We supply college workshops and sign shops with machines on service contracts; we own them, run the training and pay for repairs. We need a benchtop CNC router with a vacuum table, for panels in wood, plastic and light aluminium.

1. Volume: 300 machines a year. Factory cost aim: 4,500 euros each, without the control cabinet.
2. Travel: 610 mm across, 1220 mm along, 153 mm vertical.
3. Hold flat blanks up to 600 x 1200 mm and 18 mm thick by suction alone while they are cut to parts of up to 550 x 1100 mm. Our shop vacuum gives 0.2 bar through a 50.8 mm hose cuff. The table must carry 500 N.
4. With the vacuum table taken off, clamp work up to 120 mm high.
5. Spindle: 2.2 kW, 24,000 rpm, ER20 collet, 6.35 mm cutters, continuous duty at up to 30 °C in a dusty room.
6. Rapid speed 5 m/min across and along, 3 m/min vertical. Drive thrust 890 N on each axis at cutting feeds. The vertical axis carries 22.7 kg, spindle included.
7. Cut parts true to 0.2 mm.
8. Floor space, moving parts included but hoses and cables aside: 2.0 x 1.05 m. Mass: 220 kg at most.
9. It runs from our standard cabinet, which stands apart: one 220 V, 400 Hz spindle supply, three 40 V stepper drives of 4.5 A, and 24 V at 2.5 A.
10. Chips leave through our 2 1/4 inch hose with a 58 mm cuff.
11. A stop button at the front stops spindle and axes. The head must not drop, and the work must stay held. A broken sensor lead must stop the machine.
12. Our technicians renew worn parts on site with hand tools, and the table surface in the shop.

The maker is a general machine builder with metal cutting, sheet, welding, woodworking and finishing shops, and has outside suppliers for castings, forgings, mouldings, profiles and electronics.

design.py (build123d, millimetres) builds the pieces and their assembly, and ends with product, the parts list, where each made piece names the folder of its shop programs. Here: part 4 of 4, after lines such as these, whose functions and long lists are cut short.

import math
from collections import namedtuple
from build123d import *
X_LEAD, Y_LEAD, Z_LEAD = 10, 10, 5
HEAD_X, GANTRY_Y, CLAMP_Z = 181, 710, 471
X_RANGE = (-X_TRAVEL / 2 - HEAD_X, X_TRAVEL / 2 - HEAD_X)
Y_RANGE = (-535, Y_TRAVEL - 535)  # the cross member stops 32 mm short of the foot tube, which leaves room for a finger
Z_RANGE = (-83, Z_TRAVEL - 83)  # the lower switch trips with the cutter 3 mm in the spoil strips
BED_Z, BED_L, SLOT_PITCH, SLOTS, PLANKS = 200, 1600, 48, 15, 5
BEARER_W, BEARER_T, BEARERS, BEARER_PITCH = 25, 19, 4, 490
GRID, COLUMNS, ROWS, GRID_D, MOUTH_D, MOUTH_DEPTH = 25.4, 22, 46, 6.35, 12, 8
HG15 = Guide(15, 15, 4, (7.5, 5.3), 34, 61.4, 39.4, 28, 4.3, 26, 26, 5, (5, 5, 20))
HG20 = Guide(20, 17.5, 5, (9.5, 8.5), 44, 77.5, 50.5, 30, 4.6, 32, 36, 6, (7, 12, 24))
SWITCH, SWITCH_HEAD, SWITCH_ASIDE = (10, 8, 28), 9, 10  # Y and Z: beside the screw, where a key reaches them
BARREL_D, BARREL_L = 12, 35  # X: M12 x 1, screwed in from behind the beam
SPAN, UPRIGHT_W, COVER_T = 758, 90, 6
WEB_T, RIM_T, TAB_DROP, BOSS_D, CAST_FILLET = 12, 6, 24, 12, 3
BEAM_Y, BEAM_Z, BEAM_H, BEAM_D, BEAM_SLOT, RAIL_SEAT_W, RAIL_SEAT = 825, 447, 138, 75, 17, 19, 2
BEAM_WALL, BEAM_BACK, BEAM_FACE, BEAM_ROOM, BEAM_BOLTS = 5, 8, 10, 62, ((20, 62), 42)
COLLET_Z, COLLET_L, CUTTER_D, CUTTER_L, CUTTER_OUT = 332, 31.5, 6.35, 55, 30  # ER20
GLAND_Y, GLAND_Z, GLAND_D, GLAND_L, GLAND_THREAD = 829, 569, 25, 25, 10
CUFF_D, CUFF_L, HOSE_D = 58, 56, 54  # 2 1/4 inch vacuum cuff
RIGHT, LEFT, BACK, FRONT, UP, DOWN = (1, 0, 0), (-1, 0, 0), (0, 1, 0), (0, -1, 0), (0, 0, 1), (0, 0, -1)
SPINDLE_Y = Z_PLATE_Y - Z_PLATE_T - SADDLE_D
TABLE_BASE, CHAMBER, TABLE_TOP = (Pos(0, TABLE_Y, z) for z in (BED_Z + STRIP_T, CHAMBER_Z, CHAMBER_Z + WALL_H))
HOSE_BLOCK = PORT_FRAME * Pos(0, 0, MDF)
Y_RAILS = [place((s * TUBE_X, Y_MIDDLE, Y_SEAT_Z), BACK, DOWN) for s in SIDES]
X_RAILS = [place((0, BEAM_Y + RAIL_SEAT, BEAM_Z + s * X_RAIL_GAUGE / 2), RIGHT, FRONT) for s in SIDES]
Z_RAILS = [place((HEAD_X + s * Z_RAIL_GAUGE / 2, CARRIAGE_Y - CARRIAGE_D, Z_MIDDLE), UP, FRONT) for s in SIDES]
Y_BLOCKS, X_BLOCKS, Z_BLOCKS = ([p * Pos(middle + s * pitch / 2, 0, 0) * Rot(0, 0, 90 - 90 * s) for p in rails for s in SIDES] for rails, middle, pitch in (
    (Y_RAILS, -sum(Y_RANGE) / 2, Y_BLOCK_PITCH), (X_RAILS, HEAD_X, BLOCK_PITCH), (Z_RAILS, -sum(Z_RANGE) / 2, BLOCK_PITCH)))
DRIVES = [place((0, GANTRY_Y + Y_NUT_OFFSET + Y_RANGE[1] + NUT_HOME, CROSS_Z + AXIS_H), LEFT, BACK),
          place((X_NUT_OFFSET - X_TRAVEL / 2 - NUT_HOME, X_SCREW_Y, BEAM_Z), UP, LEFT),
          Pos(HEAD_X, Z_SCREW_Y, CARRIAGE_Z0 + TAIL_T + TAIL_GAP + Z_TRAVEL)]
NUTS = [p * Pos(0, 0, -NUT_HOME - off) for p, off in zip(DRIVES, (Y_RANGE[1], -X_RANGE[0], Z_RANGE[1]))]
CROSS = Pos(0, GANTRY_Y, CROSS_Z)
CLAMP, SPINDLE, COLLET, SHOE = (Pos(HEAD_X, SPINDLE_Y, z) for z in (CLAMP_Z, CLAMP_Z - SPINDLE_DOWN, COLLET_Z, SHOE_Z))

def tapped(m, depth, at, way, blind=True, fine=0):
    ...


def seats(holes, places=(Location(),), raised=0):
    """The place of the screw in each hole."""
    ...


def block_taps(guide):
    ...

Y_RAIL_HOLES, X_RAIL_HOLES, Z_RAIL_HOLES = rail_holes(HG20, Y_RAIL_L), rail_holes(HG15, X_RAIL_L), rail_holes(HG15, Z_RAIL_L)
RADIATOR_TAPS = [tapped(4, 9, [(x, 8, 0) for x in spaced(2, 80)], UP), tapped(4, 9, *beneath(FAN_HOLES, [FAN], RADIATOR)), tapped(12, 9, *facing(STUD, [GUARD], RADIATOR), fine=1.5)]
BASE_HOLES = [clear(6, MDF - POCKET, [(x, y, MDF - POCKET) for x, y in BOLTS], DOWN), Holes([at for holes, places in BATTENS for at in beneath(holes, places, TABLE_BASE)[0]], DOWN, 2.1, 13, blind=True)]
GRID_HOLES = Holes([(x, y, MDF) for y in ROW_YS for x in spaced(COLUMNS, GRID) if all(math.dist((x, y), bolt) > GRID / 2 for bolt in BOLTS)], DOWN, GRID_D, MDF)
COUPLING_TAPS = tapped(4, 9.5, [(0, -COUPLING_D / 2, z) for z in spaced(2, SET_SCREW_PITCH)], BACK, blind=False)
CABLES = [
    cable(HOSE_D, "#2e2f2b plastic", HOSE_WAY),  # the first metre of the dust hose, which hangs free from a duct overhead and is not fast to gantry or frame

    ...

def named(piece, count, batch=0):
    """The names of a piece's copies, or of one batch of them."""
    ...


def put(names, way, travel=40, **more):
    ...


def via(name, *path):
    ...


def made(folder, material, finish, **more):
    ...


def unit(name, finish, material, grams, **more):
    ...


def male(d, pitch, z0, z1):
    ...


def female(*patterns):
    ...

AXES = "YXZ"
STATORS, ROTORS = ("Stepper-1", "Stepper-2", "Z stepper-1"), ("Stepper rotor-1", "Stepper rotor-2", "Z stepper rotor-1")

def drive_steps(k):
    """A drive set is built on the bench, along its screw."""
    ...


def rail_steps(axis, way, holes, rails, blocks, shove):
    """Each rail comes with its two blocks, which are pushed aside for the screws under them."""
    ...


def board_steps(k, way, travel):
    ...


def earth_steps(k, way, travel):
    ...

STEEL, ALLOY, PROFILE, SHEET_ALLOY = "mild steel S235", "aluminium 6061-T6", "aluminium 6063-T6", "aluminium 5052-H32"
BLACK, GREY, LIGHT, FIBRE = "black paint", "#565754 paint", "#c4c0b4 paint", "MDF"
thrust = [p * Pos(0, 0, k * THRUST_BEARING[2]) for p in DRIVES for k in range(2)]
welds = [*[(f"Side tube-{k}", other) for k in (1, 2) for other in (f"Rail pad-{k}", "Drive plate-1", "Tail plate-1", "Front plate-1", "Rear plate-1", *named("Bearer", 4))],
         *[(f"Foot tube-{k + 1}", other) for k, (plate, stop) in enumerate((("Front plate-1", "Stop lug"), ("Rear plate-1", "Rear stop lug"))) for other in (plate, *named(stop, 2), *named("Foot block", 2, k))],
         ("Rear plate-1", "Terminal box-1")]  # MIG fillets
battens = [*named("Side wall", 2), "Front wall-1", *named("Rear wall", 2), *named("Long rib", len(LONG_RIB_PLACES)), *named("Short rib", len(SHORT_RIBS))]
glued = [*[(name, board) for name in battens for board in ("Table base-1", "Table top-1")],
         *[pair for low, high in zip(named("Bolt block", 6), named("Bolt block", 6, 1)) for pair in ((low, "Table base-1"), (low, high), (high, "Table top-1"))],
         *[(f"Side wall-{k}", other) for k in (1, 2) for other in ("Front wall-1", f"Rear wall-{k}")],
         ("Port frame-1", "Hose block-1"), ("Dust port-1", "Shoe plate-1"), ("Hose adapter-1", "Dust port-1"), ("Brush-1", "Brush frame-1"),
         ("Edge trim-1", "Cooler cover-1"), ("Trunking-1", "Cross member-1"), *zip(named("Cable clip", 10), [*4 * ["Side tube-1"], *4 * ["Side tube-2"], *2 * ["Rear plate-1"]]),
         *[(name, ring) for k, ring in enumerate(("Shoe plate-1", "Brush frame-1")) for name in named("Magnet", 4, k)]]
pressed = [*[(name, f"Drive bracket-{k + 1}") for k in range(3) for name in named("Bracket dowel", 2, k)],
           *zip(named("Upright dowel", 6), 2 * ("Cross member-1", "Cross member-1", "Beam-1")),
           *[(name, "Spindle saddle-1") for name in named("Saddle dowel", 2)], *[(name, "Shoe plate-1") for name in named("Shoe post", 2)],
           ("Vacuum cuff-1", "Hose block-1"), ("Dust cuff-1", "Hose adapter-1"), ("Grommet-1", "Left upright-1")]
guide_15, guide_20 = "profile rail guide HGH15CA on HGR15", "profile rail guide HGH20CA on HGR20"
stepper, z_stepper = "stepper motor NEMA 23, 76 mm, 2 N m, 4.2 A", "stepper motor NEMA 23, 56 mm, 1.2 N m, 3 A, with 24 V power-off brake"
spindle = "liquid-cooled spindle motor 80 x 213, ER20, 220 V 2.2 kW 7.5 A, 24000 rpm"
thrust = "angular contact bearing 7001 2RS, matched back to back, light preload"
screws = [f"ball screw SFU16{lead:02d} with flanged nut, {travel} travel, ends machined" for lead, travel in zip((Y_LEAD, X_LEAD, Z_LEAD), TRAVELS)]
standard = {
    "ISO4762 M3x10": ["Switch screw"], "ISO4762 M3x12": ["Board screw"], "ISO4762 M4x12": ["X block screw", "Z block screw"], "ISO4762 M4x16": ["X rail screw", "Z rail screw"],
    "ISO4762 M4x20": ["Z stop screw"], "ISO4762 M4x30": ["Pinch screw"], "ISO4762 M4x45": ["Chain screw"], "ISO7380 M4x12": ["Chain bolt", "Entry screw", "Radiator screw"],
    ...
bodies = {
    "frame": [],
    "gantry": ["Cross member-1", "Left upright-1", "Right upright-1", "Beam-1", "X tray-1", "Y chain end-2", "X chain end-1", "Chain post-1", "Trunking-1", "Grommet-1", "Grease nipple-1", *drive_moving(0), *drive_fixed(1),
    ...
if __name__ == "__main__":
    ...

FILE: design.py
    jogged = {name: (0, 220, 0) for body, names in bodies.items() if body != "y screw" for name in names}  # the gantry, run clear of the middle table bolts

    product = {
        "name": "CNC router with vacuum table",
        "yearly": 300,
        "pieces": {
            **{name: made(name.lower().replace(" ", "_"), material, finish) for material, finish, names in (
                (STEEL, BLACK, ["Side tube", "Rail pad", "Stop lug", "Rear stop lug", "Bearer", "Drive plate", "Tail plate", "Front plate", "Rear plate", "Terminal box", "Socket panel", "Foot tube", "Foot block", "Cooler shelf"]),
                (PROFILE, "aluminium", ["Bed plank", "Beam", "Carriage", "Side trim", "End strip"]),
                (ALLOY, "aluminium", ["Front nut bar", "Rear nut bar", "Splice", "Nut housing", "X nut housing", "Drive bracket", "Tail block", "Bearing cap", "Cross member", "Chain post", "Z plate", "Z stop", "Spindle saddle", "Clamp cap"]),
                ("MDF", FIBRE, ["Spoil strip", "Edge strip", "Table base", "Side wall", "Front wall", "Rear wall", "Long rib", "Short rib", "Bolt block", "Table top", "Port frame", "Hose block", "Hose adapter"]),
                ("aluminium A356", GREY, ["Left upright", "Right upright"]), (SHEET_ALLOY, LIGHT, ["Side cover"]), (SHEET_ALLOY, BLACK, ["Y tray", "X tray"]), ("steel DC01", LIGHT, ["Hood", "Cooler cover"]),
                ("steel C45", "blackened steel", ["Bearing spacer"]), (ALLOY, "#77797a paint", ["Shoe plate"]), ("PVC", "white plastic", ["Brush frame"]), ("PVC", "black plastic", ["Dust port"]),
                ("FR4", "green plastic", ["Junction board"])) for name in names},
            **{name: {"bought": size} for size, names in standard.items() for name in names},
            "Y rail": unit(guide_20, "steel", "steel", 3160), "Y block": unit(guide_20, "steel", "steel", 300, threads=female(block_taps(HG20))),
            "X rail": unit(guide_15, "steel", "steel", 1090), "X block": unit(guide_15, "steel", "steel", 180, threads=female(block_taps(HG15))),
            "Z rail": unit(guide_15, "steel", "steel", 420), "Z block": unit(guide_15, "steel", "steel", 180, threads=female(block_taps(HG15))),
            **{f"{axis} ball screw": unit(name, "steel", "steel", grams, threads=male(12, 1, 19, 29)) for axis, name, grams in zip(AXES, screws, (1865, 1000, 360))},
            **{f"{axis} ball nut": unit(name, "steel", "steel", 220) for axis, name in zip(AXES, screws)},
            "Thrust inner ring": unit(thrust, "steel", "steel", 8), "Thrust outer ring": unit(thrust, "steel", "steel", 14),
            "Coupling": unit("flexible jaw coupling 25 x 30, bores 8 and 10", "aluminium", "aluminium", 32, threads=female(COUPLING_TAPS)),
            "Stepper": unit(stepper, BLACK, "steel", 780), "Stepper rotor": unit(stepper, "steel", "steel", 330),
            "Z stepper": unit(z_stepper, BLACK, "steel", 880), "Z stepper rotor": unit(z_stepper, "steel", "steel", 220),
            "Spindle": unit(spindle, "stainless steel", "stainless steel", 3900), "Spindle rotor": unit(spindle, "steel", "steel", 1300, threads=male(25, 1.5, 7, 21)),
            "Collet": unit("spring clamp collet ER20 6.35", "steel", "steel", 45),
            "Collet nut": unit("collet nut ER20 A, M25 x 1.5", "blackened steel", "steel", 55, threads=[{"male": False, "d": 25, "pitch": 1.5, "from": [0, 0, 19], "to": [0, 0, 5]}]),
            "Cutter": unit("carbide-tipped router bit 6.35, two flutes", "steel", "steel", 12),
            "Proximity switch": unit("inductive proximity switch, flat, 3 mm range, PNP normally closed, 24 V", "yellow plastic", "PBT", 12),
            "X switch": unit("inductive proximity switch M12 x 1, flush, 3 mm range, PNP normally closed, 24 V", "chrome", "brass", 20, threads=male(BARREL_D, 1, BARREL_L - BEAM_BACK - SWITCH[1], -BEAM_BACK - SWITCH[1])),
            "Buffer": unit("polyurethane buffer 20 x 10, 90 Shore A, with M6 stud", "black rubber", "TPU", 9, threads=male(6, 1, 0, -6)),
            "Z buffer": unit("polyurethane buffer 12 x 10, 90 Shore A, with M4 stud", "black rubber", "TPU", 3, threads=male(4, 0.7, 0, -6)),
            "Bracket dowel": unit("pull dowel pin DIN 7979 D, 5 m6 x 16, thread M3", "steel", "steel", 2),
            "Grease nipple": unit("bulkhead grease nipple M6 for a 4 mm line", "zinc steel", "steel", 6, threads=male(6, 1, 0, -WEB_T)),
            "Levelling foot": unit("levelling foot 50, M12", "blackened steel", "steel", 120, threads=male(12, 1.75, 12, 70)),
            **{name: unit(f"keyed circular panel socket M16, {pins}, 250 V {amps} A", "chrome", "brass", 18, threads=male(16, 1.5, 0, -12))
               for name, pins, amps in (("Spindle socket", "3 pins and leading earth", 10), ("Motor socket", "4 pins", 7), ("Signal socket", "7 pins", 4), ("Stop socket", "2 pins", 7))},
            "Cable entry": unit("split cable entry strip with strain relief, 4 cables of 3 to 8 mm", "black plastic", "PA6", 14),
            "Stop button": unit("emergency stop mushroom button 22 mm, latching, 2 NC", "red plastic", "PA6", 45, threads=male(22, 1, 0, -16)),
            "Stop button nut": unit("panel nut M22 x 1", "black plastic", "PA6", 2, threads=[{"male": False, "d": 22, "pitch": 1, "from": [0, 0, 0], "to": [0, 0, 6]}]),
            "T-nut": unit("T-slot nut M6", "zinc steel", "steel", 13, threads=female(tapped(6, 8, [(0, 0, 3)], DOWN))),
            "Board spacer": unit("nylon spacer 6 x 3.2 x 6", "white plastic", "PA6", 0.2),
            "Edge trim": unit("rubber edge trim for 1.5 mm sheet", "black rubber", "rubber", 2), "Trunking": unit("self-adhesive mini trunking 35 x 11", "grey plastic", "PVC", 20),
            "Cable clip": unit("self-adhesive cable clip", "black plastic", "PA6", 1),
            "Earth lug": unit("crimp ring terminal M5, 1.5 to 2.5 mm2", "zinc steel", "copper", 1), "Earth lock washer": unit("serrated lock washer DIN 6798 A 5.3", "zinc steel", "steel", 0.3),
            "Grommet": unit("rubber cable grommet 25", "black rubber", "rubber", 3),
            "Y chain end": unit("drag chain end bracket 15 x 38 with strain relief comb", "black plastic", "PA6", 12),
            "X chain end": unit("drag chain end bracket 27 x 30 with strain relief comb", "black plastic", "PA6", 14),
            "Conduit gland": unit("conduit gland M25 for 28 mm conduit", "black plastic", "PA6", 18, threads=male(GLAND_D, 1.5, 0, -GLAND_THREAD)),
            "Gland nut": unit("gland lock nut M25", "black plastic", "PA6", 3, threads=[{"male": False, "d": GLAND_D, "pitch": 1.5, "from": [0, 0, 0], "to": [0, 0, 4]}]),
            "Coolant pump": unit("coolant pump with 0.2 l tank and unions for 8 x 5 hose, 24 V 7 W", "white plastic", "PP", 480),
            "Radiator": unit("coolant radiator 92 x 45 with union for 8 x 5 hose", BLACK, "aluminium", 380, threads=female(*RADIATOR_TAPS)),
            "Coolant guard": unit("flow switch 0.5 l/min with 60 C thermostat in series, M12 x 1.5, union for 8 x 5 hose", "brass", "brass", 55, threads=male(12, 1.5, 0, -7)),
            "Fan": unit("fan 92 x 38, 24 V 12 W", "black plastic", "PBT", 210),
            "Brush": unit("flexible strip brush, nylon bristles 68 mm", "#111111 plastic", "PA6", 110),
            "Vacuum cuff": unit("vacuum hose cuff 2 inch", "black rubber", "rubber", 35), "Dust cuff": unit("vacuum hose cuff 2 1/4 inch", "black rubber", "rubber", 40),
        },
        "bodies": bodies,
        # The collet is closed by its nut and taper, not by screws across a slit; the edge trim also grips by itself
        "joins": [*[[*pair, "weld"] for pair in welds], *[[*pair, "glue"] for pair in glued], *[[*pair, "press"] for pair in pressed],
                  ["Collet-1", "Cutter-1", "clamp"], ["Clamp cap-1", "Spindle-1", "clamp"], ["Shoe plate-1", "Spindle-1", "clamp"],
                  *[[a, b, "magnet"] for a, b in zip(named("Magnet", 4), named("Magnet", 4, 1))]],
        "joints": [
            {"name": "y", "type": "slide", "on": "frame", "moves": "gantry", "at": CROSS.position, "axis": BACK, "range": Y_RANGE},
            {"name": "x", "type": "slide", "on": "gantry", "moves": "carriage", "at": [HEAD_X, BEAM_Y, BEAM_Z], "axis": RIGHT, "range": X_RANGE},
            # Z has its whole travel, for work on the spoil strips; over the vacuum table the controller keeps it out of the lowest 81 mm
            {"name": "z", "type": "slide", "on": "carriage", "moves": "z slide", "at": NUTS[2].position, "axis": UP, "range": Z_RANGE},
            # A right-hand cutter turns clockwise, seen from above.
            {"name": "spindle", "type": "hinge", "on": "z slide", "moves": "spindle rotor", "at": SPINDLE.position, "axis": DOWN},
            *[{"name": f"{axis} screw", "type": "hinge", "on": on, "moves": f"{axis} screw", "at": p.position, "axis": way} for axis, on, p, way in zip("yxz", ("frame", "gantry", "carriage"), DRIVES, (BACK, RIGHT, UP))],
        ],
        # The switches end each move 3 mm before these buffers, on Y 5 mm
        "stops": [{"joint": joint, "at": at, "between": [buffer, struck]} for joint, ends, buffers, struck in (
            ("y", Y_RANGE, ("Buffer-1", "Buffer-3"), "Cross member-1"), ("x", X_RANGE, ("Buffer-5", "Buffer-7"), "Carriage-1"), ("z", Z_RANGE, ("Z buffer-1", "Z buffer-3"), "Z plate-1")) for at, buffer in zip(ends, buffers)],
        "couples": [{"follows": f"{axis.lower()} screw", "drive": axis.lower(), "ratio": -360 / lead, "between": [f"{axis} ball screw-1", f"{axis} ball nut-1"], "unit": True}
                    for axis, lead in zip(AXES, (Y_LEAD, X_LEAD, Z_LEAD))],
        # Thrust = 2 pi x torque x 0.9 / lead: 1.6 N m at cutting feeds and 2 holding on Y and X, 0.8 and 1.2 on Z.
        # A stepper gives about a fifth less than that at the rapid speed
        "drives": [{"joint": "y", "by": [STATORS[0], ROTORS[0]], "rated": 890, "peak": 1130, "speed": 84}, {"joint": "x", "by": [STATORS[1], ROTORS[1]], "rated": 890, "peak": 1130, "speed": 84},
                   {"joint": "z", "by": [STATORS[2], ROTORS[2]], "rated": 890, "peak": 1350, "speed": 50, "brake": True},
                   {"joint": "spindle", "by": ["Spindle-1", "Spindle rotor-1"], "rated": 0.88, "peak": 1.3, "speed": 144000}],
        "tools": [{"on": "Spindle-1", "at": [HEAD_X, SPINDLE_Y, COLLET_Z - CUTTER_OUT], "payload_kg": 22.7}],
        "cables": CABLES,
        # The leads are drawn in before the covers close, and the table's top is drilled and skimmed after it is glued
        "order": [
            {"put": ["Side tube-1"]}, put(["Drive plate-1", "Tail plate-1"], RIGHT), put("Side tube-2", RIGHT), put(named("Rail pad", 2), DOWN), put(named("Bearer", 4), UP),
            {"group": "front end", "steps": [{"put": ["Foot tube-1"]}, put(named("Foot block", 2), UP, 50), put(named("Stop lug", 2), BACK), put("Front plate-1", FRONT)]}, put("@front end", FRONT, 90),
            {"group": "rear end", "steps": [{"put": ["Rear plate-1"]}, put("Terminal box-1", FRONT), put("Foot tube-2", FRONT, 90), put(named("Foot block", 2, 1), UP, 50), put(named("Rear stop lug", 2), FRONT)]}, put("@rear end", BACK, 110),
            put(named("Levelling foot", 4), DOWN, 70), put(named("Foot nut", 4), UP, 25), put(named("Cable clip", 4), RIGHT), put(named("Cable clip", 4, 1), LEFT), put(named("Cable clip", 2, 4), FRONT), *earth_steps(0, BACK, 20), *earth_steps(2, FRONT, 90),
            put("Cable entry-1", DOWN), put(named("Entry screw", 2), DOWN), via("Cable entry-2", (20, 0, 0), (0, 10, 0), (0, 0, 110)), put(named("Entry screw", 2, 1), RIGHT), *board_steps(0, BACK, 90),
            {"group": "panel", "steps": [{"put": ["Socket panel-1"]}, put(["Spindle socket-1", *named("Motor socket", 3), "Signal socket-1", "Stop socket-1"], BACK), *earth_steps(1, FRONT, 20)]},
            put("@panel", BACK), put(named("Panel screw", 4), BACK), put("Stop button-1", FRONT, 60), via("Stop button nut-1", (0, 45, 0), (-40, 0, 0), (0, 25, 0), (0, 0, 100)),
            *rail_steps("Y", DOWN, Y_RAIL_HOLES, Y_RAILS, Y_BLOCKS, 120), put(named("Buffer", 2), BACK, 15), put(named("Buffer", 2, 1), FRONT, 15),
            put(named("Proximity switch", 2), DOWN), put(named("Switch screw", 4), DOWN),
            drive_steps(0), via("@Y drive", (0, 0, -3), (50, 0, 0), (0, -30, 0), (0, 0, -130)), put(named("Bracket dowel", 2), UP), put(named("Bracket screw", 6), UP),
            {"group": "cross member", "steps": [{"put": ["Cross member-1"]}, put(["Chain post-1", "Trunking-1"], UP), put("Y chain end-2", UP), put(named("Chain screw", 2), UP, 50)]},
            put("@cross member", DOWN, 120), put(named("Y block screw", 16), DOWN), put(named("Housing screw", 4), DOWN),
            {"group": "tray", "steps": [{"put": ["Y tray-1"]}, put("Y chain end-1", UP), put(named("Chain bolt", 2), DOWN), put(named("Chain nut", 2), UP)]}, put("@tray", DOWN), put(named("Tray screw", 4), DOWN),
            drive_steps(1),
            {"group": "beam", "steps": [
                {"put": ["Beam-1"]}, *rail_steps("X", FRONT, X_RAIL_HOLES, X_RAILS, X_BLOCKS, 80),
                put("@X drive", LEFT, SPAN + 10), put("Tail block-2", RIGHT), put(named("Bracket dowel", 2, 1), BACK), put(named("Bracket screw", 6, 1), BACK),
                put(named("X switch", 2), BACK), put(named("X switch nut", 2), BACK), put("Upright dowel-3", LEFT), put("Upright dowel-6", RIGHT)]},
            put(named("Upright dowel", 2), LEFT), put(named("Upright dowel", 5)[3:], RIGHT), put("Right upright-1", RIGHT), put(named("Upright bolt", 4, 2), RIGHT), put("Grease nipple-1", RIGHT),
            put("@beam", LEFT), put(named("Upright bolt", 4, 3), RIGHT, 110), put("Left upright-1", LEFT, 100), put(named("Upright bolt", 8), LEFT, 110),
            put(named("Buffer", 2, 2), RIGHT, 20), put(named("Buffer", 2, 3), LEFT, 20), put("Grommet-1", BACK), *board_steps(1, LEFT, 90), *earth_steps(3, LEFT, 90), *earth_steps(4, LEFT, 90),
            put("Carriage-1", FRONT), put(named("X block screw", 16), FRONT, 60), put(named("Housing screw", 2, 4), FRONT, 65),
            *rail_steps("Z", FRONT, Z_RAIL_HOLES, Z_RAILS, Z_BLOCKS, 72), put(named("Proximity switch", 2, 1), FRONT, 70), put(named("Switch screw", 4, 1), FRONT, 70),
            drive_steps(2), put("@Z drive", FRONT, 80), put(named("Bracket dowel", 2, 2), BACK), put(named("Bracket screw", 6, 2), BACK, 25),
            put(named("Z stop", 4), FRONT), put(named("Z stop screw", 8), FRONT), *[put(named("Z buffer", 2, k), (UP, DOWN)[k % 2], 9) for k in range(4)],
            put("Z plate-1", FRONT), put(named("Z block screw", 16), FRONT), put(named("Housing screw", 4, 1), FRONT), *earth_steps(5, BACK, 20), *board_steps(2, BACK, 20),
            {"group": "shelf", "steps": [{"put": ["Cooler shelf-1"]}, put("Conduit gland-1", LEFT), put("Gland nut-1", RIGHT)]}, put("@shelf", BACK), put(named("Shelf screw", 2), BACK),
            {"group": "radiator", "steps": [{"put": ["Radiator-1"]}, put("Coolant guard-1", FRONT), put("Fan-1", FRONT), put(named("Fan screw", 4), FRONT, 50)]}, put("@radiator", BACK, 160), put(named("Radiator screw", 2), DOWN, 20),
            put("Coolant pump-1", RIGHT, 60), put(named("Cooler screw", 2), UP, 160), put("X chain end-2", UP), put(named("Cooler screw", 2, 1), UP),
            put("X tray-1", BACK), put(named("Tray screw", 4, 1), BACK), put("X chain end-1", UP), put(named("Chain bolt", 2, 1), DOWN), put(named("Chain nut", 2, 1), UP),
            {"group": "cooler cover", "steps": [{"put": ["Cooler cover-1"]}, put("Edge trim-1", DOWN)]}, put("@cooler cover", UP, 260), put("Hood-1", FRONT, 90),
            *[put(named("Cover screw", 2, k), (LEFT, RIGHT)[k % 2]) for k in range(4)],
            {"group": "saddle", "steps": [{"put": ["Spindle saddle-1"]}, put(named("Saddle dowel", 2), BACK)]}, put("@saddle", FRONT),
            put(named("Saddle bolt", 2), FRONT, 70), put(["Spindle-1", "Spindle rotor-1"], FRONT, 60), put("Clamp cap-1", FRONT, 60), put(named("Clamp screw", 4), FRONT),
            put("Collet-1", DOWN), put("Collet nut-1", DOWN), put("Cutter-1", DOWN),
            {"group": "shoe", "steps": [{"put": ["Shoe plate-1"]}, put(named("Magnet", 4), DOWN), put(named("Shoe post", 2), DOWN), put("Dust port-1", UP), put("Hose adapter-1", UP)]},
            put("@shoe", DOWN, 110), put("Pinch screw-1", RIGHT, 60), put("Dust cuff-1", UP),
            {"group": "skirt", "steps": [{"put": ["Brush frame-1"]}, put(named("Magnet", 4, 1), UP), put("Brush-1", DOWN), put("Brush screw-1", FRONT)]}, put("@skirt", DOWN, 90),
            *[step for k, way in enumerate((LEFT, RIGHT)) for step in (put(f"Side cover-{k + 1}", way), put(named("Side cover screw", 6, k), way), put(f"Side trim-{k + 1}", UP), put(named("Side trim screw", 4, k), way, 12))],
            put("Bed plank-1", UP), *[via(name, (3, 0, 0), (0, 0, 40)) for name in named("Bed plank", PLANKS)[1:]], put(named("Plank screw", PLANKS * BEARERS), UP),
            *[step for k in range(2) for step in (
                {"group": f"nut bar {k + 1}", "steps": [{"put": [f"Splice-{k + 1}"]}, put(f"Front nut bar-{k + 1}", UP), put(f"Rear nut bar-{k + 1}", UP), put(named("Rivet", 4, k), UP)]},
                put(f"@nut bar {k + 1}", FRONT, 1300))],
            put(named("T-nut", 7), FRONT, 260), put(named("T-nut", 7, 1), BACK, 450),
            put("End strip-1", FRONT), put(named("End strip screw", 5), FRONT), put("End strip-2", BACK), put(named("End strip screw", 5, 1), BACK),
            put(named("Spoil strip", 5) + named("Edge strip", 2), UP), put(named("Strip screw", 14), UP),
            {"group": "vacuum table", "steps": [
                {"put": ["Table base-1"]}, put(named("Bolt block", 6), UP), put(named("Bolt block", 6, 1), UP), put(battens[:2], UP), put(battens[2:], UP, 45),
                put(named("Trim screw", len(BASE_HOLES[1].at)), UP, 55), put("Table top-1", UP), put("Port frame-1", BACK), put("Hose block-1", BACK), put(named("Hose block screw", 4), BACK, 55)]},
            put("@vacuum table", FRONT, 1400), put("Vacuum cuff-1", BACK),
            *[put(named(piece, 6)[row::3], UP, 600, **{"aside": jogged} if row == 1 else {}) for row in range(3) for piece in ("Table washer", "Table bolt")],
        ],
        "show": [{"move": {"z": 40}, "seconds": 0.9}, {"move": {"x": -170, "y": -150}, "seconds": 2.1}, {"move": {"z": 0, "spindle": 1440}, "seconds": 0.9},
                 {"move": {"x": -310, "spindle": 3600}, "seconds": 1.7, "steady": True}, {"move": {"y": -240, "spindle": 5040}, "seconds": 1.1, "steady": True}],
        "carries": [{"on": ["Table top-1"], "newtons": 500}],
        # The 0.2 bar is suction
        "spec": {"size": [1600, 955, 786], "grams": 187000, "volts": 220, "watts": 2200,
                 "flows": [{"of": "air", "bar": 0.2, "bore": 6, "in": seats(GRID_HOLES, [TABLE_TOP], -2)[-COLUMNS // 2].position, "out": (HOSE_BLOCK * Pos(0, 0, CUFF_L)).position}]},
    }
